We sell a flight computer board to companies that build drones, and their engineers want to fly it before they design it into their own machines. So we need a small developer quadcopter built around it, 200 a year. Our board is 58 x 40 mm, with M2 screws on a 52 x 34 mm pattern, and takes up to 8 W at 5 V. One camera films forward in 4K and a second watches the ground to hold position. I want a steady picture, with no propeller in the middle 90 degrees of the forward view. A normal hand radio must be able to stop the motors.

Aim for 450 g ready to fly, on the 11.1 V packs these people already charge, and 0.13 hours in the hover, so just under eight minutes. Each rotor should be able to pull 3.6 N. With propellers on, it has to drop into a case measuring 380 x 300 x 130 mm inside. It flies indoors and on dry, calm days, and lands on short grass, so keep everything except the landing gear at least 35 mm off the ground. One side of the gear should take 15 N in a clumsy landing. They will crash it, so changing a leg, a propeller or a motor has to be a hand-tool job without soldering.

A small plastics workshop will build it. There's no money for moulds, and one person does the assembly at a bench. I'd like the whole aircraft, without our board, to cost us about 600 euros.

---

**What the brief fixes**

The load cases are 3.6 N up at each motor, 15 N up at one skid, and vibration at rotor speed. The case limits the propellers, the forward view sets the motor spacing, and 200 aircraft a year without moulds set the processes. Dry use allows open boards, so there is no shell to carry.

**1. Propellers: 5 inch, inside the case**

Six-inch propellers sweep 152 mm. To keep front and rear discs apart, the motors would need about 151 mm fore and aft. Adding one disc makes 303 mm, too long for the case. Five-inch propellers on motors 144 mm apart give 271 mm.

**2. Front motors wider than the rear ones**

The front motors stand at x = ±104 and the rear at ±81. From the lens, the nearest edge of a front disc lies 55° off the axis, which leaves 110° clear. A rectangle with all motors at ±81 would leave 84° and fail. Over the discs the width is 208 + 127 = 335 mm.

Indoors, bare propellers could cut someone. A hoop therefore stands round the outer side of each, 3.5 mm beyond the tips, on three spokes held by the frame's screws. With the hoops the aircraft is 208 + 138 = 346 mm wide and 144 + 138 = 282 mm long, and 102° of the view stays clear. The blades remain open above, below and on the inner side, where they can still cut. The buyer has yet to say whether that will do indoors; if not, the guards must be closed.

**3. Direct drive**

| Each rotor | Needs | Motor gives |
|---|---|---|
| Hover, 1.25 N at 12,200 rpm | 0.0115 N m | 0.024 N m steady |
| Full lift, 3.6 N at 20,500 rpm | 0.030 N m | 0.040 N m peak, 22,000 rpm |

Bought 1806 outrunners at 2300 rpm/V suit three cells without gearing. Full lift is above the steady rating, so it is for bursts. A clip under the lower bearing takes the rotor's upward pull. A 6 mm turned aluminium collar lifts the propeller. Without it the blades would strike the screw heads on the guards' feet, which stand nearly 2 mm too high; with it they pass about 4 mm above them.

**4. Frame: two thin plates, 12 mm apart**

- A moulded frame 257 mm wide loses on cost. A 15,000 euro tool would add 75 euros to each of the first year's aircraft.
- Carbon laminate is stiffer, but needs routing and dust extraction. Acetal sheet can be laser-cut from a drawing, with fume extraction.
- One 2.5 mm acetal plate would be too limp. Two plates tied by stiff spacers bend up to eight times less under the same load.

Each plate carries 1.8 N. Over half a 70 mm bay that is 63 N mm. On 9 x 2.5 mm of net section the stress is about 7 MPa, low for acetal, which yields at about 60. The gap also houses the speed controller and the motor wires. Frame spacers and nuts are nylon, to save weight.

**5. Battery above, cameras and computer below**

With the computer on top, the ground camera's cable would have to pass the frame and the pack. The computer therefore hangs below, and the pack lies above, where it can be changed quickly. The pack is 30 x 96 x 16 mm. Its nose rests against two posts, its flanks lie between two more, and its tail sits in a 3 mm stop. The roof is 20 mm above the plate, so the pack has 4 mm in which to lift over the stop. The roof carries the satellite antenna.

**6. A steady picture**

Cameras, computer and deck weigh about 70 g and hang on four rubber balls of about 0.9 N/mm each. √(3600 / 0.07) / 2π = 36 Hz. The rotors turn at 200 Hz in the hover, so 1 / ((200/36)² − 1), about 3–4%, comes through. Softer balls would let the deck swing further, and the board's screw tips are only 2 mm below the frame.

The flight board lies face down on a carrier. A 25 mm heat sink and fan hang from its processor and draw air through a 17 mm hole in the deck.

**7. Landing gear that comes off**

Flat 3 mm acetal legs lean 10° and pass through both plates. Two screws hold each leg to a printed nylon block between the plates. At the upper slot, 57 mm up, the 15 N load has a lever of about 11.4 mm. That is 171 N mm, and on about 12 x 3 mm net it gives about 10 MPa. A separate skid takes the scuffing.

**8. Power and signals**

At full throttle the motors draw 32 A. The adapter has a 40 A fuse and makes the 5 V. Its loom can carry 3 A, or 15 W, to a board that needs 8. XT60 and MR30 plugs let the pack, controller and motors part without solder. Each small signal loom has its own number of ways, so none can be swapped. Only the stop wire, from the receiver's output to the speed controller, shares the fan's two-way plug, and the fan's lead is too short to reach the other socket. The balance lead is parked in an idle socket, away from the propellers. The looms to the deck have slack, so that they don't stiffen its mounting.

The pack has no protection circuit of its own, and cells run flat on the bench can catch fire at the next charge. Once no motor current has passed the fuse for ten seconds, the adapter therefore shuts down its 5 V at 3 x 3.3 = 9.9 V, which leaves room for a weak cell, and stays off until the pack is unplugged. The speed controller's own supply goes off with it.

**Making**

- Laser-cut acetal: both frame plates, roof, deck, board carrier, legs, skids and battery stop. All are flat and need no tools.
- Printed PA12: leg blocks, which need a sloping face, pegs and heat-set inserts, and propeller guards, which rise from the plate to the blades' height.
- Printed resin: camera bar and flow camera bracket, with fine pockets.
- Turned aluminium: propeller collars. Cut adhesive foam: receiver pad.
- Circuit boards: etched, placed and reflowed outside.
- Bought: motors, propellers, pack, cameras, antennas, receiver, dampers, plugs and fasteners.

**Assembly**

1. Screw the motors to the lower plate and button in the dampers.
2. Fit the adapter and speed controller, and plug in the motors.
3. Peg the leg blocks to the lower plate.
4. Build the upper plate with strap, roof, antenna, stop and guards. Run every spacer onto its screw, so that none stands loose.
5. Lower the upper plate, bolt through the blocks and fit the nuts from below.
6. Tape the receiver under the adapter.
7. Build the deck, hang it on the dampers and plug their necks with screws, washers and bushes. Then connect the looms.
8. Push in the legs with their skids and fit two screws each.
9. Fit collars, propellers and pack.

For service, a leg comes off with its skid by two screws, and two more part them. A motor needs four from below; its 23 mm bell lifts out through the 25 mm opening. A guard comes off by three screws, whose spacers then lie loose between the plates.

**Check against the brief**

The model below still lacks the larger bay named here, which holds up its release.

| Target | Verdict |
|---|---|
| 450 g | Missed: about 510 g, of which the guards and their longer screws take 23 g. Pack and motors alone weigh 166 g. With the larger pack it is at least 510 + 26 = 536 g: will the buyer accept that? |
| 0.13 h hover | Missed: 1 Ah / 8.5 A = 7.1 minutes to empty, and an estimated 5.7 to 6.6 to the 10.2 V landing limit |
| 11.1 V packs | Met only for packs of about 30 x 96 x 16 mm with an XT60 plug; the larger bay must suit the packs the buyer's customers own |
| 3.6 N per rotor | To be tested; torque is within the motor's peak |
| Case | Met without the larger bay: 346 x 282 x 115 mm, guards included. To be checked again with it |
| 90° clear view | Met: 102° between the guards |
| Steady picture | To be tested |
| 35 mm off the ground | Met: 42 mm, at the carrier's screw tips |
| 15 N on one side | To be tested; about 10 MPa worked in the leg for a push straight up. A push sideways or at the skid's toe has still to be worked out |
| 8 W at 5 V | To be tested: the loom can carry 15 W, but the converter's own limit is not settled |
| Repair without solder | Met for legs and propellers. Motors to be tested: spares must come with their plugs soldered on, and the front plugs are reached through the 12 mm gap at the nose |
| Stop by radio | To be tested. The command passes through the flight board; the controller also stops the motors if its serial line falls silent. A hung board may keep that line busy, so the controller also reads the receiver's serial output through a wire of its own, and stops the motors at its command or its silence |
| 600 euros | Not costed. Cut sheet, bought motors and no moulds serve it, but parts and bench hours must be priced before release |
| Board 58 x 40 mm | Met: the carrier's M2 holes are 52 x 34 mm apart, like the board's |
| 4K forward, position held from below | To be tested: the front module is a 4K one, and the second looks straight down |

The bay must grow for a larger pack. 1300 mAh adds about 26 g to a mass already over target and hovers for (5.7 to 6.6) x 1.3 / 1.08 = 6.9 to 7.9 minutes, the 1.08 being for its weight; to be sure of the 7.8 asked takes more capacity. The pack has one position, so it can't trim the centre of mass, which is estimated 5 mm ahead of the rotors' middle; the larger bay must hold the pack further aft. The ground camera's lens stands 2 mm proud of its bracket, whose boss must become more than 2 mm deeper to shield it. Two things are still to be tested: that a push on a guard doesn't bring its hoop onto the blades, and that the adapter's cut-off never trips in flight.

design.py (build123d, millimetres) builds the pieces and their assembly, and ends with product, the parts list, where each made piece names the folder of its shop programs. Its other words: bodies: what moves as one, the first standing still; joins: how the copies of a body hold; joints: a tree, each at 0 in the pose drawn; cables: drawn only; order: each copy with the way it comes from, and how far; show: about six seconds of the product at work; in_place: wound, tied or threaded where it sits; yearly: how many are made in a year; spec: the ratings, loads, sizes and flows of such a product; drives: what moves each axis; balances: it walks, flies, swims or balances. Part 1 of 2:

FILE: design.py
"""Plate-frame developer quadcopter. The camera looks toward -y; +x is the aircraft's left."""
import math

from build123d import *


# Outlines are lists of corners (x, y, radius); round holes are (x, y, diameter). Half outlines and their holes lie on +x.
SHEET, GEAR_SHEET = 2.5, 3  # plates; legs, skids and battery stop
SIDES = (1, -1)  # left, right
M16, M2, M25, M5 = 1.6, 2, 2.5, 5
M16_HOLE, M2_HOLE, M25_HOLE, M25_WIDE_HOLE = 1.8, 2.2, 2.7, 2.9
NUT_FLATS, NUT_HEX, NUT_HIGH = 5, 2.8, 3.6  # nylon lock nut M2.5
SMALL_NUT = (4, 1.9, 2.8)  # lock nut M2: across flats, hexagon, height
BUTTON_HEAD, SPACER_D, SMALL_SPACER_D = 4.7, 4.5, 4
LEAD_IN = 0.5

# Heights above the floor
LOWER_Z, FRAME_GAP, ROOF_GAP, DAMPER_HIGH = 70, 12, 20, 19
LOWER_TOP = LOWER_Z + SHEET
UPPER_Z = LOWER_TOP + FRAME_GAP
UPPER_TOP = UPPER_Z + SHEET
ROOF_Z = UPPER_TOP + ROOF_GAP
ROOF_TOP = ROOF_Z + SHEET
DECK_TOP = LOWER_Z - DAMPER_HIGH
DECK_Z = DECK_TOP - SHEET

# Rotors: the front pair stands wider, out of the camera's view
FRONT_X, REAR_X, MOTOR_Y, POD_SWEEP = 104, 81, 72, 29
FRONT_POD, REAR_POD = (FRONT_X, -MOTOR_Y, -POD_SWEEP), (REAR_X, MOTOR_Y, POD_SWEEP)
ROTORS = {  # x, y, heading of the pod, turning (1: anticlockwise from above), heading of the blades
    "front right": (-FRONT_X, -MOTOR_Y, 180 + POD_SWEEP, 1, 20),
    "rear right": (-REAR_X, MOTOR_Y, 180 - POD_SWEEP, -1, 115),
    "rear left": (*REAR_POD, 1, 45),
    "front left": (*FRONT_POD, -1, 25),
}

# Frame plates
POD_CORNERS = [(27, 3.5, 3.5), (18, 8, 20), (9, 16, 14), (-1, 17.5, 6), (-8, 20, 3.2)]  # about the motor, x outward
POD_POSTS = [(21.5, 0), (-5.5, 16), (-5.5, -16)]
POD_TIE_SQUARE, TIE_HOLE, SHAFT_OPENING, BELL_OPENING = 20.5, 2, 8, 25
NOSE_CORNERS = [(8, -57.5, 7), (14, -72, 9), (50, -70, 100), (76, -74.5, 40)]
WAIST_CORNERS = [(97.5, -56.8, 15), (86, -61.5, 18), (62, -53.5, 40), (46, -32, 50), (38, 2, 80), (40.5, 27, 35), (55, 45, 35), (73, 52, 25)]
TAIL_CORNERS = [(66, 74, 12), (52, 61.5, 35), (25, 55, 80)]
ARM_SLOTS = [((53.5, -60.5, 9), (80, -68.5, 5)), ((39, 45.5, 6), (60, 57, 5))]  # the two round ends of each
ARM_TIE_HOLES = [(88, -63), (74, -72), (65, -56.5), (46, -67.5), (21, -68), (69, 57.5), (53.5, 60.5), (49, 42), (33.5, 54)]
CENTRE_POSTS = [(35.5, 18.5), (38.5, -23.5), (29, -51)]
TAIL_POSTS = [(23, 50)]  # their screws also hold the battery stop; a socket passes beside the adapter
LOWER_HOLES = [(0, -20, 22), (17, -35, 14), (15, 4, 12), (31, 39, 6)]  # air and cable ways
LEAD_WINDOW_Y, LEAD_WINDOW = 44.5, (18, 11, 2)  # passes an XT60 plug
UPPER_HOLES = [(0, -43, 18), (0, -26, 10), (24, -36, 18), (23, 0, 8), (30, 37, 11)]  # air for the speed controller; the first lies over its serial plug
PLUG_WINDOW = [(10, -1, 3), (10, 7, 4), (27, 13, 4), (27, 25, 3), (12, 25, 3), (12, 38, 3)]  # fingers reach the rear plugs when the battery is out
KEY_HOLE = 6  # over each front damper, for the tool that draws its lip through

# Legs and skids, in their own plane: x aft, y up from the skid's sole
LEG_X, LEG_TOE, LEG_LEAN = 49, 6, 10
SKID_BOLTS = [(-18, 6), (2.5, 6)]
SKID_CORNERS = [(-91, 13.5, 1.5), (-81, 4, 8), (-50, 0, 100), (30, 0, 100), (54, 4, 8), (63, 13, 1.5), (60, 15, 1.5), (53, 8.5, 6), (32, 8, 100),
                (-8, 11, 100), (-48, 9, 100), (-78, 10, 10), (-88.5, 16, 1.5)]  # the front half is 1 mm fuller, against knocks
LEG_FRONT = [(-5, 64, 15), (1, 50, 30), (-2, 28, 40), (-12, 13, 16), (-23, 10.5, 4), (-23, 1, 4)]
LEG_REAR = [(7.5, 1, 4), (7.5, 10, 3.5), (-0.5, 12, 3), (12, 28, 40), (17, 50, 55)]
SHOULDER_FRONT, SHOULDER_REAR = -15, 12
LEG_SLOTS = [((1.5, 23), (5.5, 31), (7.5, 40)), ((8.3, 50), (7.5, 57), (5, 64))]  # three points on each centre line
LEG_SLOT_WIDE = 5
TONGUE_X, TONGUE_WIDE, TAB_WIDE, SLOT_PLAY = -2, 20, 12, 0.3  # the tongue passes both frame plates
LEAN = math.radians(LEG_LEAN)
SHOULDER_Y = LOWER_Z / math.cos(LEAN)
TONGUE_Y = UPPER_Z / math.cos(LEAN)
TAB_Y = UPPER_TOP / math.cos(LEAN)
KEEPER_PITCH, KEEPER_Y = 11, (LOWER_TOP + FRAME_GAP / 2 + GEAR_SHEET * math.sin(LEAN)) / math.cos(LEAN)
KEEPERS = [(TONGUE_X + s * KEEPER_PITCH / 2, KEEPER_Y) for s in SIDES]  # two screws clamp the tongue to the leg block
TAB_SLOT_WIDE = GEAR_SHEET / math.cos(LEAN) + SHEET * math.tan(LEAN) + SLOT_PLAY

# Leg block, between the plates, about the foot of its sloping face: x outward
BLOCK_DEEP, BLOCK_BOLT_PITCH, BLOCK_SEAT = 5.2, 28, TONGUE_WIDE + 1
BLOCK_BOLTS = [(-BLOCK_DEEP / 2, s * BLOCK_BOLT_PITCH / 2) for s in SIDES]
PEGS, PEG_D, PEG_LONG = [(-3.2, s * 8) for s in SIDES], 2, 2
PEG_FLOAT = 0.8  # the lower plate locates the front peg in a round hole; the rear one floats in a slot along their line
INSERT_D, INSERT_LONG = 3.5, 4  # heat-set insert M2.5

# Damped deck: 70 g on four balls of 0.9 N/mm bounce at 36 Hz, and 4% of the rotors' 200 Hz comes through
DAMPERS = [(42, -60), (22, 21.5)]
DAMPER_D, DAMPER_SMALL_D, DAMPER_WAIST, DAMPER_ROOT, DAMPER_END, DAMPER_LIP = 16, 15, 11, 10, 12, 2
DAMPER_NECK, DAMPER_BORE, DAMPER_FLANGE, DAMPER_WALL = 8, 4.8, 1.5, 1
BUSH_D, BUSH_LONG = 5, 5  # fills the lower neck, so that the deck cannot unbutton
WASHER_D, WASHER_THICK = 11, 0.5
DECK_CORNERS = [(6, -41, 1), (6, -55, 3), (9, -58, 3), (9, -69.5, 1), (51.5, -69.5, 9), (51.5, -54, 9), (33, -42, 25), (25, -15, 50), (26, 4, 40),
                (32, 23, 9), (24, 33, 7), (8, 23, 14)]
DECK_HOLES = [(0, -25, 17), (0, 3, 15), (21, -43, 9), (16.5, -28, 8.5), (15, -10, 8.5), (13, 13.5, 8)]
CARRIER_BOLTS = [(23, -54.5), (23, 9.5)]
CARRIER_GAP = 3
CARRIER_Z = DECK_TOP + CARRIER_GAP
CARRIER_LOBE = [(12, 29, 8), (20, 35, 3), (27, 35, 3), (27, 29, 3), (19, 19, 15)]  # a quarter, about the board's middle
CARRIER_WINDOW = (27, 44, 4)  # the fan hangs through it

# Camera bar, about the middle of its back at deck level
BAR_Y, BAR_WIDE, BAR_DEEP, BAR_HIGH, BAR_EDGE = -67, 68, 7, 14.5, 1
BRIDGE_WIDE, BRIDGE_HIGH = 28.6, 5.3  # the gap for the white bracket
LENS_Z, BOSS_D, BOSS_PROUD, LENS_D, LENS_RIM = 15.5, 16, 3, 8.5, 11
CAMERA_SIDE, CAMERA_BODY, CAMERA_BARREL, PRINT_PLAY = 9, 4, 4, 0.2
RIB_X, RIB, GROOVE_X, GROOVE = 11, (2.5, 1), 13.3, (0.8, 0.5)  # beside the boss: width, and height or depth
ANTENNA_X, ANTENNA = 21, (12, 10.5, 0.6)
END_WINDOW_X, END_WINDOW = 30.3, (3.6, 10.5, 1.5)
COAX_X, COAX_Z, COAX_HOLE = 17.5, 10, 3
LUG_X, LUG_Y, LUG_D, LUG_HIGH, LUG_POCKET = 29.8, 3, 7.8, 2.5, 2.5  # each holds a nut
BRACKET_SCREW_X, BRACKET_SCREW_Y = 11, -3.5
BRACKET_NUT_Z, BRACKET_NUT_FLATS, BRACKET_NUT_HIGH, BRACKET_POCKET = BRIDGE_HIGH + 1.4, 3.2, 1.3, 3.3  # the nuts drop in from above

# Flow camera bracket, about the same point
BRACKET_CORNERS = [(14, -BAR_DEEP, 1), (14, 0.5, 2), (8, 7, 4), (6, 12.5, 3)]
BRACKET_LOW, FLOW_Y, FLOW_BOSS_D, FLOW_TIP_D, FLOW_DROP = 1, 5, 15, 12, 3
FLOW_SEAT, FLOW_BARREL = BRACKET_LOW, 6  # the camera's square body seats above the tapering boss, and only its round barrel goes through
TAIL_WIDE, TAIL_END, TAIL_LOW, TAIL_THICK = 11, 25, -1.5, 3.5
HEAD_POCKET_D, HEAD_POCKET_DEEP = 3.6, 1.4

# Battery bay
ROOF_POSTS, ROOF_SCREW = [(13, -55), (18, 29)], 30  # posts, screws and nuts are nylon: no metal lies beside the pack
ROOF_CORNERS = [(6, -52, 7), (13, -60, 3.2), (18, -55, 3.2), (11, -49, 4), (11, -40, 6), (6.5, -32, 8), (6.5, -2, 8), (11, 5, 6), (11, 19, 12),
                (23, 29, 3.3), (18, 34, 3.3), (9, 27, 10)]
ROOF_HOLES = [(0, -39, 8), (0, 13, 14)]
BATTERY, BATTERY_CORNER, BATTERY_EDGE = (30, 96, 16), 5, 2
BATTERY_FRONT = ROOF_POSTS[0][1] - BATTERY_CORNER + math.sqrt((BATTERY_CORNER + SPACER_D / 2) ** 2 - (ROOF_POSTS[0][0] - BATTERY[0] / 2 + BATTERY_CORNER) ** 2)
BATTERY_REAR = BATTERY_FRONT + BATTERY[1]  # the nose lies against the front posts, the flanks between the rear ones, the tail in the stop
BATTERY_PLAY = 0.75
STOP_X, STOP_Y = BATTERY[0] / 2 + BATTERY_PLAY, BATTERY_REAR + BATTERY_PLAY
STOP_CORNERS = [(STOP_X, STOP_Y, BATTERY_CORNER), (STOP_X, 34, 1.5), (20, 34, 1.5), (27.5, 48, 6), (27.5, 54.5, 4)]  # the pack is lifted over it
STRAP_Y, STRAP_WIDE, STRAP_THICK, STRAP_SLOT = -12, 12, 1.2, (2.5, 14, 1)
STRAP_LAP = (10, 14)  # it closes on the left shoulder and flank, beside the roof's waist
PATCH_Y, PATCH_BOARD, PATCH = ROOF_POSTS[1][1], (42, 20, 0.8), (18, 18, 4)  # satellite antenna, under the nuts of the rear posts

# Motor 1806, four M2 on a 16 mm circle
BELL_D, BELL_BORE, BELL_LOW, BELL_TOP, BELL_LID = 23, 21.6, 3.2, 17, 2
SEAM_Z, SEAM = 8.5, (0.5, 0.2)  # round the bell: width and depth
BASE_D, BASE_THICK, MOTOR_CIRCLE = 22, 2.8, 16
SHORT_PITCH = 12  # one pair of the plate's holes is slotted inward, for motors with the 12 x 16 cross
TUBE_D, TUBE_TOP = 7, 14.5
STATOR_D, STATOR_Z, STATOR_STACK, SLOTS, TOOTH_WIDE, POLES, AIR_GAP = 18, 6, 6, 12, 1.1, 14, 0.25
COIL_R, COIL = 6.5, (3, 2.4, 8.4)
SHAFT_D, SHAFT_LOW, BEARING_D, BEARING_WIDE = 2, -1.2, 5, 2.5
CLIP_D, CLIP_BORE, CLIP_THICK = 4, 1.5, 0.4
STUD_TOP = 42

# Propeller 5 x 3 on an M5 seat
COLLAR_D, COLLAR_BORE, COLLAR_HIGH, COLLAR_CHAMFER = 10, 5.1, 6, 0.3
HUB_D, HUB_HIGH = 10, 7
BLADE = [(3.6, 5.6, 36, 2.6), (8, 8, 35, 2.2), (14, 11.5, 32, 1.7), (22, 14, 27, 1.4), (32, 14.5, 21, 1.2), (44, 12.5, 15, 1), (54, 10, 13, 0.9),
         (60, 7.5, 11, 0.7), (63.4, 3.5, 11, 0.5)]  # radius, chord, pitch angle, thickness

# Propeller guard, about the motor, x outward: three spokes under the pod's screws carry a hoop at the blades' height
GUARD_R, GUARD_WALL, GUARD_LOW, GUARD_TOP = 68, 2, 10, 15  # the heights are above the upper plate
GUARD_FOOT_D, GUARD_SPOKE, GUARD_PILLAR_D = 7, 3, 4
GUARD_PILLARS = [(x * GUARD_R / math.hypot(x, y), y * GUARD_R / math.hypot(x, y)) for x, y in POD_POSTS]

# Boards: size is width, length, thickness; sockets are x, y of the mouth and the way it faces, about the board's middle
BOARD_CORNER = 2
FLIGHT, FLIGHT_Y, FLIGHT_GAP = (40, 58, 1.2), -22.5, 7  # it lies face down, so its +x is the aircraft's right
FLIGHT_HOLES = [(s * 17, t * 26) for s in SIDES for t in SIDES]
FLIGHT_Z = CARRIER_Z + SHEET + FLIGHT_GAP
PROCESSOR, PROCESSOR_AT = (15, 15, 1.4), (0, DECK_HOLES[0][1] - FLIGHT_Y)  # its fan draws through the deck's large hole
SINK, SINK_FINS, SINK_BASE, FIN_THICK = (25, 25, 4), 12, 1, 0.6
FAN_HIGH, FAN_BORE, FAN_HUB, FAN_STRUT, FAN_BLADES, FAN_GAP = 6, 23, 11, 1, 7, 0.4
ESC, ESC_Y, ESC_GAP = (52, 64, 1.6), -14, 3
ESC_HOLES = [(0, -22), (0, 10), (22.5, 0), (-22.5, 0)]
STANDOFF_D, STANDOFF_PILOT_D, STANDOFF_PILOT, STANDOFF_HOLE = 4.35, 2.8, 1.4, 3  # Wuerth WA-SMSI M2
ESC_Z = LOWER_TOP + ESC_GAP
ADAPTER, ADAPTER_Y, ADAPTER_GAP = (34, 40, 1.6), 49, 12
ADAPTER_HOLES = [(s * 14, y) for s in SIDES for y in (-15.5, 2)]  # a driver passes beside the receiver
ADAPTER_Z = LOWER_Z - ADAPTER_GAP - ADAPTER[2]
LEAD_PITCH, PHASE_PITCH, LEAD_Y, LEAD_HOLE = 7.2, 3.5, -1.5, 2.5
BOARDS = {"Flight board": Location((0, FLIGHT_Y, FLIGHT_Z), (0, 180, 0)), "Speed controller": Location((0, ESC_Y, ESC_Z + ESC[2])),
          "Power adapter": Location((0, ADAPTER_Y, ADAPTER_Z + ADAPTER[2]))}  # the middle of each one's face
PHASE_X, OVERHANG, INSET = 17, 1, 0.8
FLIGHT_SIDE, ADAPTER_SIDE = FLIGHT[0] / 2 - INSET, ADAPTER[0] / 2 - INSET
MOTOR_SOCKETS = [("Speed controller", math.copysign(PHASE_X, x), math.copysign(ESC[1] / 2 + OVERHANG, y), math.copysign(90, y)) for x, y, *_ in ROTORS.values()]
POWER_SOCKETS = [("Speed controller", 0, ESC[1] / 2 + OVERHANG, 90), ("Power adapter", 0, ADAPTER[1] / 2 + OVERHANG, 90)]
SUPPLY_SOCKETS = [("Flight board", -FLIGHT_SIDE, 3, 180), ("Power adapter", ADAPTER_SIDE, -6.75, 0)]
SIGNAL_SOCKETS = [("Flight board", -FLIGHT_SIDE, -8.5, 180), ("Speed controller", -2, INSET - ESC[1] / 2, -90)]
RADIO_SOCKETS = [("Flight board", -FLIGHT_SIDE, 14.5, 180)]
SENSE_SOCKETS = [("Flight board", FLIGHT_SIDE, -2, 0), ("Power adapter", -ADAPTER_SIDE, -6.75, 180)]
FAN_SOCKETS = [("Flight board", FLIGHT_SIDE, 6, 0)]
STOP_SOCKETS = [("Speed controller", 6, INSET - ESC[1] / 2, -90)]  # beside the serial plug
GH_WAYS = {"Supply": 6, "Radio": 5, "Signal": 4, "Sense": 3, "Pair": 2}  # each loom has its own count, so that no two can be swapped; fan and stop wire share the pair, but the fan's lead is too short to reach the other socket
FLEX_SOCKETS, FLEX_WAYS = [("Flight board", x, 0.5 - FLIGHT[1] / 2, -90) for x in (5, -6.5)], (31, 17)  # front camera, flow camera
COAX_SOCKETS = [("Flight board", -10.8, -23, -90, "back"), ("Flight board", 10.8, -23, -90, "back"), ("Flight board", 16, 17, 90)]
# Amass plugs: width, height, socket's depth, plug's nose and grip; their pins and feet are ahead of the mouth, to the left, and hole
MR30, XT60, AMASS_WALL = (12.2, 5.2, 9.2, 6, 6), (15.6, 8.2, 18.3, 7.5, 8), 0.6
MR30_PINS = [(-13.2, k * PHASE_PITCH, 1.9) for k in (1, 0, -1)] + [(-3.2, s * 6.5, 1) for s in SIDES]
XT60_PINS = [(-16.4, s * LEAD_PITCH / 2, 2.7) for s in SIDES]
XT60_FEET, XT60_FOOT = [(-10.4, s * 6.75) for s in SIDES], (1.7, 0.6)
XH, XH_WALL, XH_PITCH, XH_HOLE, XH_BACK = (12.4, 5.75, 7, 5.5, 2.8), 0.8, 2.5, 0.95, 3.4  # JST XH, upright; its back lies XH_BACK from the pins
PARKING = (-13, 13)  # an idle socket on the adapter keeps the balance lead out of the propellers
PARKING_PINS = [(PARKING[0], PARKING[1] + (k - 1.5) * XH_PITCH, XH_HOLE) for k in range(4)]
GH_PITCH, GH_HIGH, GH_DEEP, GH_RIM, GH_WALL, GH_NOSE, GH_GRIP = 1.25, 4.25, 4.1, 4.5, 0.5, 3, 2.5
BARB, BARB_BACK, LATCH_PLAY = (1.2, 2, 0.3), 0.9, 0.15  # the GH plug's latch, without its thumb lever
LATCH_WINDOW = (BARB[0] + 2 * LATCH_PLAY, BARB[1] + 2 * LATCH_PLAY, GH_WALL)
PLUG_TIGHT = 0.05
FLEX_DEEP, FLEX_HIGH, FLEX_PITCH, FLEX_RIM, COAX_PLUG_HIGH = 3.2, 1, 0.3, 1.8, 2.4

# Receiver under the tail
RECEIVER, RECEIVER_Y, RECEIVER_PORT_X = (24, 32, 9), 44.5, -6.5
PAD, PAD_NOTCH = (22, 31, 3), (16, 16)  # foam tape, open over the solder joints
PAD_Z = ADAPTER_Z - PAD[2]
RECEIVER_Z = PAD_Z - RECEIVER[2]

ON_FLOOR = (Align.CENTER, Align.CENTER, Align.MIN)
BEHIND = (Align.MAX, Align.CENTER, Align.CENTER)
AHEAD = (Align.MIN, Align.CENTER, Align.CENTER)


def both(points):
    """Each point and, off the centre line, its twin on the right."""
    return [(s * x, *rest) for x, *rest in points for s in (SIDES if x else (1,))]


def whole(half):
    return half + [(-x, y, r) for x, y, r in reversed(half)]


def about(place, points):
    x, y, heading = place[:3]
    c, s = math.cos(math.radians(heading)), math.sin(math.radians(heading))
    return [(x + u * c - v * s, y + u * s + v * c, *rest) for u, v, *rest in points]


def on_pods(points):
    return [p for pod in ROTORS.values() for p in about(pod, points)]


def square(side):
    return [(s * side / 2, t * side / 2) for s in SIDES for t in SIDES]


def leg_plane(side, out=0):
    """The face where leg and skid meet, moved outward by out. Its normal points to +x on both sides."""
    toe = math.radians(LEG_TOE)
    aft = Vector(-side * math.sin(toe), math.cos(toe), 0)
    normal = Vector(math.cos(toe) * math.cos(LEAN), side * math.sin(toe) * math.cos(LEAN), side * math.sin(LEAN))
    return Plane((side * LEG_X, 0, 0), aft, normal).offset(side * out)


def block_place(side):
    """x, y and heading of a leg block: where the middle of the tongue's inner face leaves the lower plate."""
    foot = leg_plane(side, -GEAR_SHEET).from_local_coords((TONGUE_X, (LOWER_TOP + GEAR_SHEET * math.sin(LEAN)) / math.cos(LEAN)))
    return foot.X, foot.Y, 90 - side * (90 - LEG_TOE)


def on_blocks(points):
    return [p for side in SIDES for p in about(block_place(side), points)]


MOTOR_HOLES = square(MOTOR_CIRCLE / math.sqrt(2))
FRAME_POSTS = on_pods(POD_POSTS) + both(CENTRE_POSTS)
FRAME_BOLTS = FRAME_POSTS + both(TAIL_POSTS) + on_blocks(BLOCK_BOLTS)


def outline(corners):
    with BuildSketch(mode=Mode.PRIVATE) as shape:
        turning = sum(a[0] * b[1] - a[1] * b[0] for a, b in zip(corners, corners[1:] + corners[:1]))
        Polygon(*[c[:2] for c in (corners if turning > 0 else corners[::-1])], align=None)
        for x, y, radius in corners:
            fillet(shape.vertices().sort_by_distance((x, y, 0))[0], radius)
    return shape.sketch


def discs(holes, d=None):
    with BuildSketch(mode=Mode.PRIVATE) as shape:
        for hole in holes:
            with Locations(hole[:2]):
                Circle((d or hole[2]) / 2)
    return shape.sketch


def tapered_slot(a, b):
    heading, spread = math.atan2(b[1] - a[1], b[0] - a[0]), math.acos((a[2] - b[2]) / 2 / math.dist(a[:2], b[:2]))

    def rim(end, angle):
        return end[0] + end[2] / 2 * math.cos(heading + angle), end[1] + end[2] / 2 * math.sin(heading + angle)

    with BuildSketch(mode=Mode.PRIVATE) as shape:
        with BuildLine():
            ThreePointArc(rim(a, spread), rim(a, math.pi), rim(a, -spread))
            Line(rim(a, -spread), rim(b, -spread))
            ThreePointArc(rim(b, -spread), rim(b, 0), rim(b, spread))
            Line(rim(b, spread), rim(a, spread))
        make_face()
    return shape.sketch


def frame_sketch(z):
    """What both frame plates share, for the plate whose underside is at z."""
    pod = [(u, -v, r) for u, v, r in reversed(POD_CORNERS)] + POD_CORNERS
    up_the_leg = (z + SHEET / 2 + GEAR_SHEET / 2 * math.sin(LEAN)) / math.cos(LEAN)
    with BuildSketch(mode=Mode.PRIVATE) as shape:
        add(outline(whole(NOSE_CORNERS + about(FRONT_POD, pod) + WAIST_CORNERS + about(REAR_POD, pod) + TAIL_CORNERS)))
        add(discs(FRAME_BOLTS, M25_WIDE_HOLE if z == LOWER_Z else M25_HOLE), mode=Mode.SUBTRACT)
        add(discs(on_pods(square(POD_TIE_SQUARE)) + both(ARM_TIE_HOLES), TIE_HOLE), mode=Mode.SUBTRACT)
        for side in SIDES:
            for ends in ARM_SLOTS:
                add(tapered_slot(*[(side * x, y, d) for x, y, d in ends]), mode=Mode.SUBTRACT)
            middle = leg_plane(side, -GEAR_SHEET / 2).from_local_coords((TONGUE_X, up_the_leg))
            with Locations((middle.X, middle.Y)):
                Rectangle(TAB_SLOT_WIDE, (TONGUE_WIDE if z == LOWER_Z else TAB_WIDE) + SLOT_PLAY, rotation=side * LEG_TOE, mode=Mode.SUBTRACT)
    return shape.sketch


def make_lower_plate():
    with BuildPart() as plate:
        with BuildSketch():
            add(frame_sketch(LOWER_Z))
            add(discs(on_pods([(0, 0)]), SHAFT_OPENING), mode=Mode.SUBTRACT)
            add(discs(on_pods(MOTOR_HOLES), M2_HOLE), mode=Mode.SUBTRACT)
            for x, y, heading, *_ in ROTORS.values():
                with Locations(Location((x, y), heading - math.copysign(45, x * y))), PolarLocations((MOTOR_CIRCLE + SHORT_PITCH) / 4 - 1, 2):
                    SlotCenterToCenter((MOTOR_CIRCLE - SHORT_PITCH) / 2 + 2, M2_HOLE, mode=Mode.SUBTRACT)  # it runs out into the shaft's opening
            add(discs(both(DAMPERS), DAMPER_NECK), mode=Mode.SUBTRACT)
            for side in SIDES:
                front, rear = about(block_place(side), PEGS[::-side])
                add(discs([front], PEG_D + PRINT_PLAY), mode=Mode.SUBTRACT)
                with Locations(rear):
                    SlotCenterToCenter(PEG_FLOAT, PEG_D + PRINT_PLAY, rotation=90 + side * LEG_TOE, mode=Mode.SUBTRACT)
            add(discs(both(LOWER_HOLES)), mode=Mode.SUBTRACT)
            add(discs([(x, y + ESC_Y) for x, y in ESC_HOLES] + [(x, y + ADAPTER_Y) for x, y in ADAPTER_HOLES], M2_HOLE), mode=Mode.SUBTRACT)
            with Locations((0, LEAD_WINDOW_Y)):
                RectangleRounded(*LEAD_WINDOW, mode=Mode.SUBTRACT)
        extrude(amount=SHEET)
    return plate.part


def make_upper_plate():
    with BuildPart() as plate:
        with BuildSketch():
            add(frame_sketch(UPPER_Z))
            add(discs(on_pods([(0, 0)]), BELL_OPENING), mode=Mode.SUBTRACT)
            add(discs(both(ROOF_POSTS), M25_HOLE), mode=Mode.SUBTRACT)
            add(discs(both(UPPER_HOLES)), mode=Mode.SUBTRACT)
            add(outline(whole(PLUG_WINDOW)), mode=Mode.SUBTRACT)
            with Locations(*both([((BATTERY[0] + STRAP_SLOT[0]) / 2, STRAP_Y)])):
                RectangleRounded(*STRAP_SLOT, mode=Mode.SUBTRACT)
            add(discs(both(DAMPERS[:1]), KEY_HOLE), mode=Mode.SUBTRACT)
        extrude(amount=SHEET)
    return plate.part


def make_deck():
    with BuildPart() as deck:
        with BuildSketch():
            add(outline(whole(DECK_CORNERS)))
            add(discs(both(DECK_HOLES)), mode=Mode.SUBTRACT)
            add(discs(both(DAMPERS), DAMPER_NECK), mode=Mode.SUBTRACT)
            add(discs(both(CARRIER_BOLTS + [(LUG_X, BAR_Y + LUG_Y)]), M25_HOLE), mode=Mode.SUBTRACT)
        extrude(amount=SHEET)
    return deck.part


def make_board_carrier():
    with BuildPart() as carrier:
        with BuildSketch():
            add(outline(whole(CARRIER_LOBE + [(x, -y, r) for x, y, r in reversed(CARRIER_LOBE)])))
            RectangleRounded(*CARRIER_WINDOW, mode=Mode.SUBTRACT)
            add(discs([(x, y - FLIGHT_Y) for x, y in both(CARRIER_BOLTS)], M25_HOLE), mode=Mode.SUBTRACT)
            add(discs(FLIGHT_HOLES, M2_HOLE), mode=Mode.SUBTRACT)
        extrude(amount=SHEET)
    return carrier.part


def make_roof_plate():
    with BuildPart() as roof:
        with BuildSketch():
            add(outline(whole(ROOF_CORNERS)))
            add(discs(both(ROOF_POSTS), M25_HOLE), mode=Mode.SUBTRACT)
            add(discs(ROOF_HOLES), mode=Mode.SUBTRACT)
        extrude(amount=SHEET)
    return roof.part


def make_leg():
    with BuildPart() as leg:
        with BuildSketch() as flat:
            add(outline(LEG_FRONT + LEG_REAR + [(SHOULDER_REAR, SHOULDER_Y, 1), (SHOULDER_FRONT, SHOULDER_Y, 0.5), (SHOULDER_FRONT, SHOULDER_Y - 2, 1)]))
            for wide, top in ((TONGUE_WIDE, TONGUE_Y), (TAB_WIDE, TAB_Y)):
                with Locations((TONGUE_X, SHOULDER_Y)):
                    Rectangle(wide, top - SHOULDER_Y, align=(Align.CENTER, Align.MIN))
                chamfer(flat.vertices().group_by(Axis.Y)[-1], LEAD_IN)
            for points in LEG_SLOTS:
                SlotArc(Edge.make_three_point_arc(*points), LEG_SLOT_WIDE, mode=Mode.SUBTRACT)
            add(discs(SKID_BOLTS, M25_HOLE), mode=Mode.SUBTRACT)
            add(discs(KEEPERS, M25_WIDE_HOLE), mode=Mode.SUBTRACT)
        extrude(amount=GEAR_SHEET)
    return leg.part


def make_leg_block():
    seat = Plane((-FRAME_GAP / 2 * math.tan(LEAN), 0, FRAME_GAP / 2), (0, 1, 0), (math.cos(LEAN), 0, math.sin(LEAN)))
    with BuildPart() as block:
        with BuildSketch():
            with Locations((-BLOCK_DEEP / 2, 0)):
                SlotCenterToCenter(BLOCK_BOLT_PITCH, BLOCK_DEEP, rotation=90)
            add(discs(BLOCK_BOLTS, M25_HOLE), mode=Mode.SUBTRACT)
        extrude(amount=FRAME_GAP)
        with Locations(seat):
            Box(BLOCK_SEAT, 2 * FRAME_GAP, BLOCK_DEEP, align=ON_FLOOR, mode=Mode.SUBTRACT)
            with GridLocations(KEEPER_PITCH, 0, 2, 1):
                Hole(INSERT_D / 2)
        with BuildSketch():
            add(discs(PEGS, PEG_D))
        extrude(amount=-PEG_LONG)
        chamfer(block.edges().group_by(Axis.Z)[0], LEAD_IN)
    return block.part


def make_battery_stop():
    with BuildPart() as stop:
        with BuildSketch():
            add(outline(whole(STOP_CORNERS)))
            add(discs(both(TAIL_POSTS), M25_HOLE), mode=Mode.SUBTRACT)
        extrude(amount=GEAR_SHEET)
    return stop.part


def make_skid():
    with BuildPart() as skid:
        with BuildSketch():
            add(outline(SKID_CORNERS))
            add(discs(SKID_BOLTS, M25_HOLE), mode=Mode.SUBTRACT)
        extrude(amount=GEAR_SHEET)
    return skid.part


def make_camera_bar():
    front, nose = Plane.XZ.offset(BAR_DEEP), BAR_DEEP + BOSS_PROUD
    with BuildPart() as bar:
        Box(BAR_WIDE, BAR_DEEP, BAR_HIGH, align=(Align.CENTER, Align.MAX, Align.MIN))
        fillet(bar.edges().filter_by(Axis.Y) + bar.faces().sort_by(Axis.Y)[0].edges(), BAR_EDGE)
        with BuildSketch(Plane.XZ):  # lens boss
            with Locations((0, LENS_Z)):
                Circle(BOSS_D / 2)
                Rectangle(BOSS_D, LENS_Z - BRIDGE_HIGH, align=(Align.CENTER, Align.MAX))
        extrude(amount=BAR_DEEP)
        with BuildSketch(front):
            with Locations((0, LENS_Z - BAR_EDGE)):
                SlotOverall(BOSS_D + 2 * BAR_EDGE, BOSS_D, rotation=90)
        extrude(amount=BOSS_PROUD)
        fillet(bar.faces().sort_by(Axis.Y)[0].edges(), BAR_EDGE)
        for x, (wide, high), mode in ((RIB_X, RIB, Mode.ADD), (GROOVE_X, GROOVE, Mode.SUBTRACT)):
            with BuildSketch(front):
                with Locations(*both([(x, 0)])):
                    Rectangle(wide, BAR_HIGH - BAR_EDGE * (mode == Mode.ADD), align=(Align.CENTER, Align.MIN))
            extrude(amount=high, both=True, mode=mode)
        Box(BRIDGE_WIDE, 2 * nose, BRIDGE_HIGH, align=ON_FLOOR, mode=Mode.SUBTRACT)
        with BuildSketch():  # lugs for the deck screws
            with Locations(*both([(LUG_X, LUG_Y)])):
                Circle(LUG_D / 2)
        extrude(amount=LUG_HIGH + LUG_POCKET)
        with BuildSketch(Plane.XY.offset(LUG_HIGH)):
            with Locations(*both([(LUG_X, LUG_Y)])):
                RegularPolygon((NUT_FLATS + PRINT_PLAY) / 2, 6, major_radius=False)
        extrude(amount=LUG_POCKET, mode=Mode.SUBTRACT)
        with BuildSketch(Plane.XZ):  # the camera goes in from behind
            with Locations((0, LENS_Z)):
                Rectangle(CAMERA_SIDE + PRINT_PLAY, CAMERA_SIDE + PRINT_PLAY)
        extrude(amount=nose - CAMERA_BARREL, mode=Mode.SUBTRACT)
        chamfer(bar.edges(Select.LAST).group_by(Axis.Y)[-1], LEAD_IN)
        with Locations(Plane.XZ.offset(nose) * Pos(0, LENS_Z)):
            CounterSinkHole((LENS_D + PRINT_PLAY) / 2, LENS_RIM / 2, counter_sink_angle=120)
        for x, (wide, high, deep), play in ((ANTENNA_X, ANTENNA, PRINT_PLAY), (END_WINDOW_X, END_WINDOW, 0)):
            with BuildSketch(front):
                with Locations(*both([(x, BAR_HIGH / 2)])):
                    RectangleRounded(wide + play, high + play, 0.5)
            extrude(amount=-deep, mode=Mode.SUBTRACT)
        with Locations(*[front * Pos(x, z) for x, z in both([(COAX_X, COAX_Z)])]):
            Hole(COAX_HOLE / 2)
        with Locations(*both([(LUG_X, LUG_Y)])):
            Hole(M25_HOLE / 2)
        with Locations(*both([(BRACKET_SCREW_X, BRACKET_SCREW_Y)])):
            Hole(M16_HOLE / 2)
        with BuildSketch(Plane.XY.offset(BRACKET_NUT_Z)):
            with Locations(*both([(BRACKET_SCREW_X, BRACKET_SCREW_Y)])):
                RegularPolygon(BRACKET_POCKET / 2, 6, major_radius=False)
        extrude(amount=BAR_HIGH, mode=Mode.SUBTRACT)
    return bar.part


def make_flow_bracket():
    with BuildPart() as bracket:
        with BuildSketch(Plane.XY.offset(BRACKET_LOW)):
            add(outline(whole(BRACKET_CORNERS)))
        extrude(amount=BRIDGE_HIGH - BRACKET_LOW)
        fillet(bracket.faces().sort_by(Axis.Z)[0].edges(), 0.6)
        with Locations((0, FLOW_Y, -FLOW_DROP)):
            Cone(FLOW_TIP_D / 2, FLOW_BOSS_D / 2, FLOW_DROP + 2 * BRACKET_LOW, align=ON_FLOOR)
        fillet(bracket.faces().sort_by(Axis.Z)[0].edges(), 1)
        with Locations((0, FLOW_Y, TAIL_LOW)):  # the tail closes the deck's notch under the flex cables
            Box(TAIL_WIDE, TAIL_END - FLOW_Y, TAIL_THICK, align=(Align.CENTER, Align.MIN, Align.MIN))
        with Locations((0, FLOW_Y, FLOW_SEAT)):
            Box(CAMERA_SIDE + PRINT_PLAY, CAMERA_SIDE + PRINT_PLAY, BAR_HIGH, align=ON_FLOOR, mode=Mode.SUBTRACT)
            chamfer(bracket.edges(Select.LAST).group_by(Axis.Z)[-1], LEAD_IN)
            Hole((LENS_D + PRINT_PLAY) / 2)
        with Locations(*both([(BRACKET_SCREW_X, BRACKET_SCREW_Y, BRACKET_LOW)])):
            Cylinder(HEAD_POCKET_D / 2, HEAD_POCKET_DEEP, align=ON_FLOOR, mode=Mode.SUBTRACT)
            Hole(M16_HOLE / 2)
    return bracket.part


def make_propeller_collar():
    with BuildPart() as collar:
        Cylinder(COLLAR_D / 2, COLLAR_HIGH, align=ON_FLOOR)
        Hole(COLLAR_BORE / 2)
        chamfer(collar.edges().filter_by(GeomType.CIRCLE), COLLAR_CHAMFER)
    return collar.part


def make_propeller_guard():
    x, y = (3 * c for c in GUARD_PILLARS[1])
    with BuildPart() as guard:
        with BuildSketch():
            for post, pillar in zip(POD_POSTS, GUARD_PILLARS):
                add(tapered_slot((*post, GUARD_FOOT_D), (*pillar, GUARD_SPOKE)))
            add(discs(POD_POSTS, M25_HOLE), mode=Mode.SUBTRACT)
        extrude(amount=GEAR_SHEET)
        with BuildSketch():
            add(discs(GUARD_PILLARS, GUARD_PILLAR_D))
        extrude(amount=GUARD_TOP)
        with BuildSketch(Plane.XY.offset(GUARD_LOW)):
            Circle(GUARD_R + GUARD_WALL / 2)
            Circle(GUARD_R - GUARD_WALL / 2, mode=Mode.SUBTRACT)
            Polygon((0, 0), (x, y), (-3 * GUARD_R, y), (-3 * GUARD_R, -y), (x, -y), align=None, mode=Mode.SUBTRACT)  # open on the inner side
        extrude(amount=GUARD_TOP - GUARD_LOW)
    return guard.part


def make_receiver_pad():
    with BuildPart() as pad:
        with BuildSketch():
            RectangleRounded(*PAD[:2], 2)
            with Locations((0, PAD[1] / 2)):
                RectangleRounded(PAD_NOTCH[0], 2 * PAD_NOTCH[1], 2, mode=Mode.SUBTRACT)
        extrude(amount=PAD[2])
    return pad.part


def bare_board(size, holes, pins=(), inlet=None, bore=M2_HOLE):
    with BuildPart() as board:
        with BuildSketch():
            RectangleRounded(*size[:2], BOARD_CORNER)
            add(discs([*((x, y, bore) for x, y in holes), *pins]), mode=Mode.SUBTRACT)
            if inlet:
                add(discs(about(inlet[1:], XT60_PINS)), mode=Mode.SUBTRACT)
                with Locations(*about(inlet[1:], XT60_FEET)):
                    SlotOverall(*XT60_FOOT, rotation=inlet[3], mode=Mode.SUBTRACT)
        extrude(amount=size[2])
    return board.part


def make_flight_board():
    return bare_board(FLIGHT, FLIGHT_HOLES)


def make_speed_controller():
    return bare_board(ESC, ESC_HOLES, [hole for where in MOTOR_SOCKETS for hole in about(where[1:], MR30_PINS)], POWER_SOCKETS[0], STANDOFF_HOLE)


def make_power_adapter():
    return bare_board(ADAPTER, ADAPTER_HOLES, PARKING_PINS + both([(LEAD_PITCH / 2, LEAD_Y, LEAD_HOLE)]), POWER_SOCKETS[1])


# Bought: the motor
def make_motor_base():
    with BuildPart() as base:
        with BuildSketch():
            Circle(BASE_D / 2)
            with PolarLocations(MOTOR_CIRCLE / 2 - 1, 4):
                SlotOverall(6, 4, rotation=90, mode=Mode.SUBTRACT)  # air windows
            add(discs(MOTOR_HOLES, M2), mode=Mode.SUBTRACT)
        extrude(amount=BASE_THICK)
        Cylinder(TUBE_D / 2, TUBE_TOP, align=ON_FLOOR)
        Cylinder(TUBE_D / 2 + 0.5, STATOR_Z, align=ON_FLOOR)  # the stator's shoulder
        Hole(BEARING_D / 2 - 0.4)
        with Locations((0, 0, 0), (0, 0, TUBE_TOP - BEARING_WIDE)):
            Cylinder(BEARING_D / 2, BEARING_WIDE, align=ON_FLOOR, mode=Mode.SUBTRACT)
    return base.part


def make_motor_stator():
    with BuildPart() as stator:
        with BuildSketch(Plane.XY.offset(STATOR_Z)):
            Circle(STATOR_D / 2)
            Circle(STATOR_D / 2 - 0.7, mode=Mode.SUBTRACT)
            with PolarLocations(STATOR_D / 2, SLOTS, 180 / SLOTS):
                Rectangle(3, 1, mode=Mode.SUBTRACT)  # slot mouths
            with PolarLocations(COIL_R, SLOTS):
                Rectangle(COIL[0] + 1.4, TOOTH_WIDE)
            Circle(TUBE_D / 2 + 1.2)
            Circle(TUBE_D / 2, mode=Mode.SUBTRACT)
        extrude(amount=STATOR_STACK)
    return stator.part


def make_motor_winding():
    middle = STATOR_Z + STATOR_STACK / 2
    with BuildPart() as winding:
        with BuildSketch(Plane.XY.offset(middle - COIL[2] / 2)):  # the links between the coils
            Circle(COIL_R - 1)
            Circle(COIL_R - 2, mode=Mode.SUBTRACT)
        extrude(amount=0.8)
        with Locations((0, 0, middle)), PolarLocations(COIL_R, SLOTS):
            Box(*COIL)
            Box(COIL[0], TOOTH_WIDE, STATOR_STACK, mode=Mode.SUBTRACT)
    return winding.part


def make_motor_bell():
    with BuildPart() as bell:
        with Locations((0, 0, BELL_LOW)):
            Cylinder(BELL_D / 2, BELL_TOP - BELL_LOW, align=ON_FLOOR)
            chamfer(bell.edges().sort_by(Axis.Z)[-1], 1.2)
            Cylinder(BELL_BORE / 2, BELL_TOP - BELL_LID - BELL_LOW, align=ON_FLOOR, mode=Mode.SUBTRACT)
        with BuildSketch(Plane.XY.offset(SEAM_Z)):
            Circle(BELL_D)
            Circle(BELL_D / 2 - SEAM[1], mode=Mode.SUBTRACT)
        extrude(amount=SEAM[0], mode=Mode.SUBTRACT)
        with BuildSketch(Plane.XY.offset(BELL_TOP)):
            with PolarLocations((COLLAR_D + BELL_BORE) / 4 - 0.3, 5):
                SlotOverall(6, 3.2, rotation=90)  # air windows between the spokes
        extrude(amount=-BELL_LID, mode=Mode.SUBTRACT)
        with Locations((0, 0, BELL_TOP)):
            Cylinder(M5 / 2, STUD_TOP - BELL_TOP, align=ON_FLOOR)
        chamfer(bell.edges().sort_by(Axis.Z)[-1], 0.5)
        Cylinder(SHAFT_D / 2, BELL_TOP + BELL_LID, align=ON_FLOOR, mode=Mode.SUBTRACT)
    return bell.part


def make_motor_magnets():
    with BuildPart() as magnets:
        with BuildSketch(Plane.XY.offset(STATOR_Z - 0.5)):
            Circle(BELL_BORE / 2)
            Circle(STATOR_D / 2 + AIR_GAP, mode=Mode.SUBTRACT)
            with PolarLocations(STATOR_D / 2, POLES):
                Rectangle(2.6, 0.7, mode=Mode.SUBTRACT)
        extrude(amount=STATOR_STACK + 1)
    return magnets.part


def make_motor_shaft():
    with BuildPart() as shaft:
        with Locations((0, 0, SHAFT_LOW)):
            Cylinder(SHAFT_D / 2, BELL_TOP + BELL_LID - SHAFT_LOW, align=ON_FLOOR)
        chamfer(shaft.edges().filter_by(GeomType.CIRCLE), 0.2)
        with BuildSketch():
            Circle(SHAFT_D)
            Circle(CLIP_BORE / 2, mode=Mode.SUBTRACT)
        extrude(amount=-CLIP_THICK, mode=Mode.SUBTRACT)
    return shaft.part


def make_motor_clip():
    with BuildPart() as clip:
        with BuildSketch():
            Circle(CLIP_D / 2)
            Circle(CLIP_BORE / 2, mode=Mode.SUBTRACT)
            Rectangle(CLIP_D, 0.8 * CLIP_BORE, align=(Align.MIN, Align.CENTER), mode=Mode.SUBTRACT)
        extrude(amount=-CLIP_THICK)
    return clip.part


def sleeve(outside, bore, length):
    with BuildPart() as tube:
        Cylinder(outside / 2, length, align=ON_FLOOR)
        Hole(bore / 2)
    return tube.part


def make_motor_bearing():
    return sleeve(BEARING_D, SHAFT_D, BEARING_WIDE)


def propeller(turning):
    with BuildPart() as prop:
        for radius, chord, pitch, thick in BLADE:
            with BuildSketch(Plane.YZ.offset(radius) * Pos(0, HUB_HIGH / 2) * Rot(0, 0, turning * pitch)):
                lead = turning * chord / 2
                with BuildLine():
                    Spline((-lead, 0.12), (0.2 * lead, 0.65 * thick), (0.85 * lead, 0.35 * thick), (lead, 0), (0.8 * lead, -0.3 * thick), (0, -0.3 * thick), (-lead, -0.12))
                    Line((-lead, -0.12), (-lead, 0.12))
                make_face()
        blade = loft()
        add(blade.rotate(Axis.Z, 180))
        Cylinder(HUB_D / 2, HUB_HIGH, align=ON_FLOOR)
        Hole(COLLAR_BORE / 2)
    return prop.part


def make_propeller_ccw():
    return propeller(1)


def make_propeller_cw():
    return propeller(-1)


# Bought: fasteners
def button_screw(length):
    """ISO 7380 M2.5."""
    with BuildPart() as screw:
        with BuildSketch(Plane.XZ):
            with BuildLine():
                Polyline((1, 1.4), (0, 1.4), (0, -length), (M25 / 2 - 0.3, -length), (M25 / 2, 0.3 - length), (M25 / 2, 0), (BUTTON_HEAD / 2, 0), (BUTTON_HEAD / 2, 0.2))
                RadiusArc((BUTTON_HEAD / 2, 0.2), (1, 1.4), -2.7)
            make_face()
        revolve(axis=Axis.Z)
        with BuildSketch(Plane.XY.offset(1.4)):
            RegularPolygon(0.75, 6, major_radius=False)
        extrude(amount=-0.85, mode=Mode.SUBTRACT)
    return screw.part


def pan_screw(d, length):
    """ISO 7045."""
    with BuildPart() as screw:
        Cylinder(d, 0.8 * d, align=ON_FLOOR)
        fillet(screw.edges().sort_by(Axis.Z)[-1], 0.4 * d)
        Cylinder(d / 2, length, align=(Align.CENTER, Align.CENTER, Align.MAX))
        chamfer(screw.edges().sort_by(Axis.Z)[0], 0.12 * d)
        with BuildSketch(Plane.XY.offset(0.8 * d)):
            Rectangle(d, d / 4)
            Rectangle(d / 4, d)
        extrude(amount=-0.45 * d, mode=Mode.SUBTRACT)
    return screw.part


def nut(d, flats, hexagon, high):
    with BuildPart() as body:
        with BuildSketch():
            RegularPolygon(flats / 2, 6, major_radius=False)
        extrude(amount=hexagon)
        if high > hexagon:  # the locking collar
            Cylinder(0.47 * flats, high, align=ON_FLOOR)
            fillet(body.edges().sort_by(Axis.Z)[-1], 0.1 * flats)
        Hole(d / 2)
    return body.part


def make_insert():
    with BuildPart() as insert:
        Cylinder(INSERT_D / 2, INSERT_LONG, align=(Align.CENTER, Align.CENTER, Align.MAX))
        Hole(M25 / 2)
    return insert.part


def make_controller_spacer():
    with BuildPart() as standoff:
        Cylinder(STANDOFF_D / 2, ESC_GAP, align=ON_FLOOR)
        Cylinder(STANDOFF_PILOT_D / 2, ESC_GAP + STANDOFF_PILOT, align=ON_FLOOR)
        Hole(M2 / 2)
    return standoff.part


def make_damper():
    """Damping ball with two bulges, open at both ends and buttoned into a plate at each; z = 0 is the top of the deck."""
    end, neck, bore, root, middle = DAMPER_END / 2, DAMPER_NECK / 2, DAMPER_BORE / 2, DAMPER_ROOT / 2, DAMPER_HIGH / 2
    bulge, wall = (DAMPER_FLANGE + middle) / 2, DAMPER_WALL
    with BuildPart() as damper:
        with BuildSketch(Plane.XZ):
            with BuildLine():
                for foot, way, belly in ((0, 1, DAMPER_D / 2), (DAMPER_HIGH, -1, DAMPER_SMALL_D / 2)):
                    inside = [(DAMPER_WAIST / 2 - 1.4 * wall, middle), (belly - wall, bulge), (root - 1.6 * wall, DAMPER_FLANGE + 0.6 * wall)]
                    button = [(bore, inside[-1][1]), (bore, -SHEET - DAMPER_LIP), (end, -SHEET - DAMPER_LIP), (end, -SHEET), (neck, -SHEET), (neck, 0), (end, 0), (end, wall)]
                    outside = [(root, DAMPER_FLANGE), (belly, bulge), (DAMPER_WAIST / 2, middle)]
                    points = [(r, foot + way * z) for r, z in inside + button + outside]
                    ThreePointArc(*points[:3])
                    Polyline(*points[2:-2])
                    ThreePointArc(*points[-3:])
            make_face()
        revolve(axis=Axis.Z)
    return damper.part


# Bought: electrics
def make_camera(barrel):
    """Camera module; it seats on z = 0 and looks along +z."""
    with BuildPart() as camera:
        Box(CAMERA_SIDE, CAMERA_SIDE, CAMERA_BODY, align=(Align.CENTER, Align.CENTER, Align.MAX))
        Cylinder(LENS_D / 2, barrel, align=ON_FLOOR)
        chamfer(camera.edges().sort_by(Axis.Z)[-1], 0.4)
        with Locations((0, 0, barrel)):
            CounterSinkHole(LENS_D / 6, LENS_D / 3.5, 1, 120)
    return camera.part


def make_wifi_antenna():
    with BuildPart() as antenna:
        with BuildSketch():
            RectangleRounded(*ANTENNA[:2], 0.5)
        extrude(amount=ANTENNA[2])
    return antenna.part


def make_satellite_antenna():
    with BuildPart() as antenna:
        with BuildSketch():
            SlotOverall(*PATCH_BOARD[:2])
            add(discs(both([(ROOF_POSTS[1][0], 0)]), M25_HOLE), mode=Mode.SUBTRACT)
        extrude(amount=PATCH_BOARD[2])
        with BuildSketch(Plane.XY.offset(PATCH_BOARD[2])):
            RectangleRounded(*PATCH[:2], 2)
        extrude(amount=PATCH[2])
    return antenna.part


def make_battery():
    with BuildPart() as battery:
        with BuildSketch():
            RectangleRounded(*BATTERY[:2], BATTERY_CORNER)
        extrude(amount=BATTERY[2])
        fillet(battery.edges().filter_by(Plane.XY), BATTERY_EDGE)
    return battery.part


def make_battery_strap():
    with BuildPart() as strap:
        with BuildSketch(Plane.XZ) as loop:
            Rectangle(BATTERY[0], BATTERY[2] + SHEET, align=(Align.CENTER, Align.MIN))
            fillet(loop.vertices().group_by(Axis.Y)[-1], BATTERY_EDGE)
            inside = loop.face()
            offset(amount=2 * STRAP_THICK)
            with Locations((BATTERY[0] / 2 - STRAP_LAP[0], BATTERY[2] + SHEET - STRAP_LAP[1])):  # only the lap is two layers thick
                Rectangle(BATTERY[0], BATTERY[0], align=Align.MIN, mode=Mode.INTERSECT)
            offset(inside, STRAP_THICK, mode=Mode.ADD)
            add(inside, mode=Mode.SUBTRACT)
        extrude(amount=STRAP_WIDE / 2, both=True)
    return strap.part


def gh_wide(ways):
    return (ways - 1) * GH_PITCH + GH_RIM


def make_receiver():
    with BuildPart() as receiver:
        Box(*RECEIVER, align=ON_FLOOR)
        fillet(receiver.edges(), 0.8)
        with Locations(Location((RECEIVER_PORT_X, RECEIVER[1] / 2, RECEIVER[2] / 2), (0, 0, 90))):  # JST GH socket
            Box(GH_NOSE, gh_wide(GH_WAYS["Radio"]) - 2 * GH_WALL, GH_HIGH - 2 * GH_WALL, align=BEHIND, mode=Mode.SUBTRACT)
            with Locations((LATCH_PLAY - BARB_BACK, 0, (GH_HIGH - GH_WALL) / 2)):
                Box(*LATCH_WINDOW, align=BEHIND, mode=Mode.SUBTRACT)
        with BuildSketch():  # bind key
            with Locations((0, -RECEIVER[1] / 4)):
                SlotOverall(7, 2.5)
        extrude(amount=0.5, mode=Mode.SUBTRACT)
    return receiver.part


def socket(wide, high, deep, wall, nose):
    """It lies on z = 0, with its mouth at x = 0 toward +x; without its pins"""
    with BuildPart() as shell:
        with Locations((0, 0, high / 2)):
            Box(deep, wide, high, align=BEHIND)
            Box(nose, wide - 2 * wall, high - 2 * wall, align=BEHIND, mode=Mode.SUBTRACT)
        with Locations((0, wide / 2 - wall, wall)):
            Box(nose, 2 * wall, 2 * wall, align=BEHIND)  # key
    return shell.part


def plug(wide, high, grip, wall, nose, tight=0):
    with BuildPart() as body:
        with Locations((0, 0, high / 2)):
            Box(nose, wide - 2 * wall + tight, high - 2 * wall, align=BEHIND)
            chamfer(body.faces().sort_by(Axis.X)[0].edges(), 0.3)
            Box(grip, wide, high, align=AHEAD)
            chamfer(body.faces().sort_by(Axis.X)[-1].edges(), 0.4)
        with Locations((0, wide / 2 - wall, wall)):
            Box(nose, 2 * wall, 2 * wall, align=BEHIND, mode=Mode.SUBTRACT)  # keyway
    return body.part


def friction_pair(wide, high, deep, nose, grip, wall):
    return socket(wide, high, deep, wall, nose), plug(wide, high, grip, wall, nose, PLUG_TIGHT)


def gh_pair(ways):
    with BuildPart() as shell:
        add(socket(gh_wide(ways), GH_HIGH, GH_DEEP, GH_WALL, GH_NOSE))
        with Locations((LATCH_PLAY - BARB_BACK, 0, GH_HIGH - GH_WALL / 2)):
            Box(*LATCH_WINDOW, align=BEHIND, mode=Mode.SUBTRACT)
    with BuildPart() as body:
        add(plug(gh_wide(ways), GH_HIGH, GH_GRIP, GH_WALL, GH_NOSE))
        with BuildSketch(Plane.XZ):
            with Locations((-BARB_BACK, GH_HIGH - GH_WALL)):
                Polygon((0, 0), (0, BARB[2]), (-BARB[0], 0), align=None)
        extrude(amount=BARB[1] / 2, both=True)
    return shell.part, body.part


def flex_socket(ways):
    wide = (ways - 1) * FLEX_PITCH + FLEX_RIM
    with BuildPart() as shell:
        with Locations((0, 0, FLEX_HIGH / 2)):
            Box(FLEX_DEEP, wide, FLEX_HIGH, align=BEHIND)
            Box(1, wide - 1.2, 0.3, align=BEHIND, mode=Mode.SUBTRACT)
    return shell.part


def make_coax_socket():
    """U.FL socket and the lead's plug as one"""
    with BuildPart() as pair:
        Box(2.6, 2.6, 0.4, align=ON_FLOOR)
        Cylinder(1, COAX_PLUG_HIGH, align=ON_FLOOR)
    return pair.part


def make_processor():
    with BuildPart() as chip:
        Box(*PROCESSOR, align=ON_FLOOR)
    return chip.part


def make_heat_sink():
    with BuildPart() as sink:
        Box(*SINK[:2], SINK_BASE, align=ON_FLOOR)
        with GridLocations((SINK[0] - FIN_THICK) / (SINK_FINS - 1), 1, SINK_FINS, 1):
            Box(FIN_THICK, *SINK[1:], align=ON_FLOOR)
    return sink.part


def make_fan_frame():
    with BuildPart() as frame:
        with BuildSketch():
            RectangleRounded(*SINK[:2], 2)
            Circle(FAN_BORE / 2, mode=Mode.SUBTRACT)
        extrude(amount=FAN_HIGH)
        Cylinder(FAN_HUB / 2, FAN_STRUT, align=ON_FLOOR)
        with PolarLocations((FAN_HUB + FAN_BORE) / 4, 3):
            Box((FAN_BORE - FAN_HUB) / 2 + 1, 1.5, FAN_STRUT, align=ON_FLOOR)
    return frame.part


def make_fan_rotor():
    high = FAN_HIGH - FAN_STRUT - FAN_GAP
    with BuildPart() as rotor:
        with Locations((0, 0, FAN_STRUT + high / 2)), PolarLocations((FAN_HUB + FAN_BORE) / 4 - 1, FAN_BLADES):
            Box((FAN_BORE - FAN_HUB) / 2, high, 0.5, rotation=(45, 0, 0))
        with Locations((0, 0, FAN_STRUT)):
            Cylinder(FAN_HUB / 2, high, align=ON_FLOOR)
    return rotor.part


# Places
def upright(points, z, aft=0):
    return [Location((x, y + aft, z)) for x, y in points]


def inverted(points, z, aft=0):
    return [Location((x, y + aft, z), (180, 0, 0)) for x, y in points]

def through_legs(points, out, facing):
    """Places on both legs, out from the leg's outer face; z points outward (facing 1) or inward (-1)."""
    return [leg_plane(side, out).location * Location((x, y, 0), (0 if side * facing > 0 else 180, 0, 0)) for side in SIDES for x, y in points]


def on_board(board, x, y, facing, back=None):
    place = BOARDS[board] * Location((x, y, 0), (0, 0, facing))
    return place * Location((0, 0, -FLIGHT[2]), (180, 0, 0)) if back else place


STATORS = [Location((x, y, LOWER_TOP), (0, 0, heading)) for x, y, heading, _, _ in ROTORS.values()]
BELLS = [Location((x, y, LOWER_TOP), (0, 0, blades)) for x, y, _, _, blades in ROTORS.values()]
HUB_Z = BELL_TOP + COLLAR_HIGH
BAR = Location((0, BAR_Y, DECK_TOP))
CHIP = on_board("Flight board", *PROCESSOR_AT, 0)
FAN = CHIP * Pos(0, 0, PROCESSOR[2] + SINK[2])
RECEIVER_PORT = Location((RECEIVER_PORT_X, RECEIVER_Y + RECEIVER[1] / 2, RECEIVER_Z + (RECEIVER[2] - GH_HIGH) / 2), (0, 0, 90))
PARKING_PORT = BOARDS["Power adapter"] * Location((PARKING[0] + XH_BACK, PARKING[1], XH[2]), (0, -90, 0))
WASHER_Z = DECK_Z - DAMPER_LIP - WASHER_THICK

if __name__ == "__main__":
    leg, skid, collar, damper, wifi_antenna = make_leg(), make_skid(), make_propeller_collar(), make_damper(), make_wifi_antenna()
    base, stator, winding, bearing = make_motor_base(), make_motor_stator(), make_motor_winding(), make_motor_bearing()
    bell, magnets, shaft, clip = make_motor_bell(), make_motor_magnets(), make_motor_shaft(), make_motor_clip()
    propeller_ccw, propeller_cw, guard = make_propeller_ccw(), make_propeller_cw(), make_propeller_guard()
    screw_6, screw_10, screw_14, screw_22, screw_25 = (button_screw(length) for length in (6, 10, 14, 22, 25))
    roof_screw = pan_screw(M25, ROOF_SCREW)
    motor_screw, esc_screw, board_screw, adapter_screw = (pan_screw(M2, length) for length in (5, 6, 14, 20))
    bracket_screw, bracket_nut = pan_screw(M16, 6), nut(M16, BRACKET_NUT_FLATS, BRACKET_NUT_HIGH, BRACKET_NUT_HIGH)
    nylon_nut, small_nut, propeller_nut = nut(M25, NUT_FLATS, NUT_HEX, NUT_HIGH), nut(M2, *SMALL_NUT), nut(M5, 8, 4.7, 6.2)
    frame_spacer, roof_post, carrier_spacer = (sleeve(SPACER_D, M25, length) for length in (FRAME_GAP, ROOF_GAP, CARRIER_GAP))
    board_spacer, adapter_spacer = (sleeve(SMALL_SPACER_D, M2, length) for length in (FLIGHT_GAP, ADAPTER_GAP))
    washer, bush, esc_spacer = sleeve(WASHER_D, M25_HOLE, WASHER_THICK), sleeve(BUSH_D, M25, BUSH_LONG), make_controller_spacer()
    leg_block, insert, coax_socket = make_leg_block(), make_insert(), make_coax_socket()
    (motor_socket, motor_plug), (power_socket, power_plug) = friction_pair(*MR30, AMASS_WALL), friction_pair(*XT60, AMASS_WALL)
    balance_socket, balance_plug = friction_pair(*XH, XH_WALL)
    (supply_socket, supply_plug), (radio_socket, radio_plug), (signal_socket, signal_plug), (sense_socket, sense_plug), (pair_socket, pair_plug) = map(gh_pair, GH_WAYS.values())
    assembly = Compound(children=[
        Location((0, 0, LOWER_Z)) * make_lower_plate(),  # Lower plate-1
        Location((0, 0, UPPER_Z)) * make_upper_plate(),  # Upper plate-1
        *[p * frame_spacer for p in upright(FRAME_POSTS + both(TAIL_POSTS), LOWER_TOP)],  # Frame spacer
        *[p * screw_22 for p in upright(both(CENTRE_POSTS) + on_blocks(BLOCK_BOLTS), UPPER_TOP)],  # Frame screw
        *[p * screw_25 for p in upright(on_pods(POD_POSTS) + both(TAIL_POSTS), UPPER_TOP + GEAR_SHEET)],  # Long screw
        *[p * nylon_nut for p in inverted(FRAME_BOLTS, LOWER_Z)],  # Nylon nut
        *[Location((x, y, LOWER_TOP), (0, 0, heading)) * leg_block for x, y, heading in map(block_place, SIDES)],  # Leg block
        *[p * insert for p in through_legs(KEEPERS, -GEAR_SHEET, 1)],  # Insert
        *[leg_plane(side, -GEAR_SHEET * (side > 0)).location * leg for side in SIDES],  # Leg
        *[leg_plane(side, GEAR_SHEET * (side < 0)).location * skid for side in SIDES],  # Skid
        *[p * screw_10 for p in through_legs(SKID_BOLTS, GEAR_SHEET, 1)],  # Short screw
        *[p * nylon_nut for p in through_legs(SKID_BOLTS, -GEAR_SHEET, -1)],  # Nylon nut
        *[p * screw_6 for p in through_legs(KEEPERS, 0, 1)],  # Keeper screw
        Location((0, 0, ROOF_Z)) * make_roof_plate(),  # Roof plate-1
        *[p * roof_post for p in upright(both(ROOF_POSTS), UPPER_TOP)],  # Roof post
        *[p * roof_screw for p in inverted(both(ROOF_POSTS), UPPER_Z)],  # Roof screw
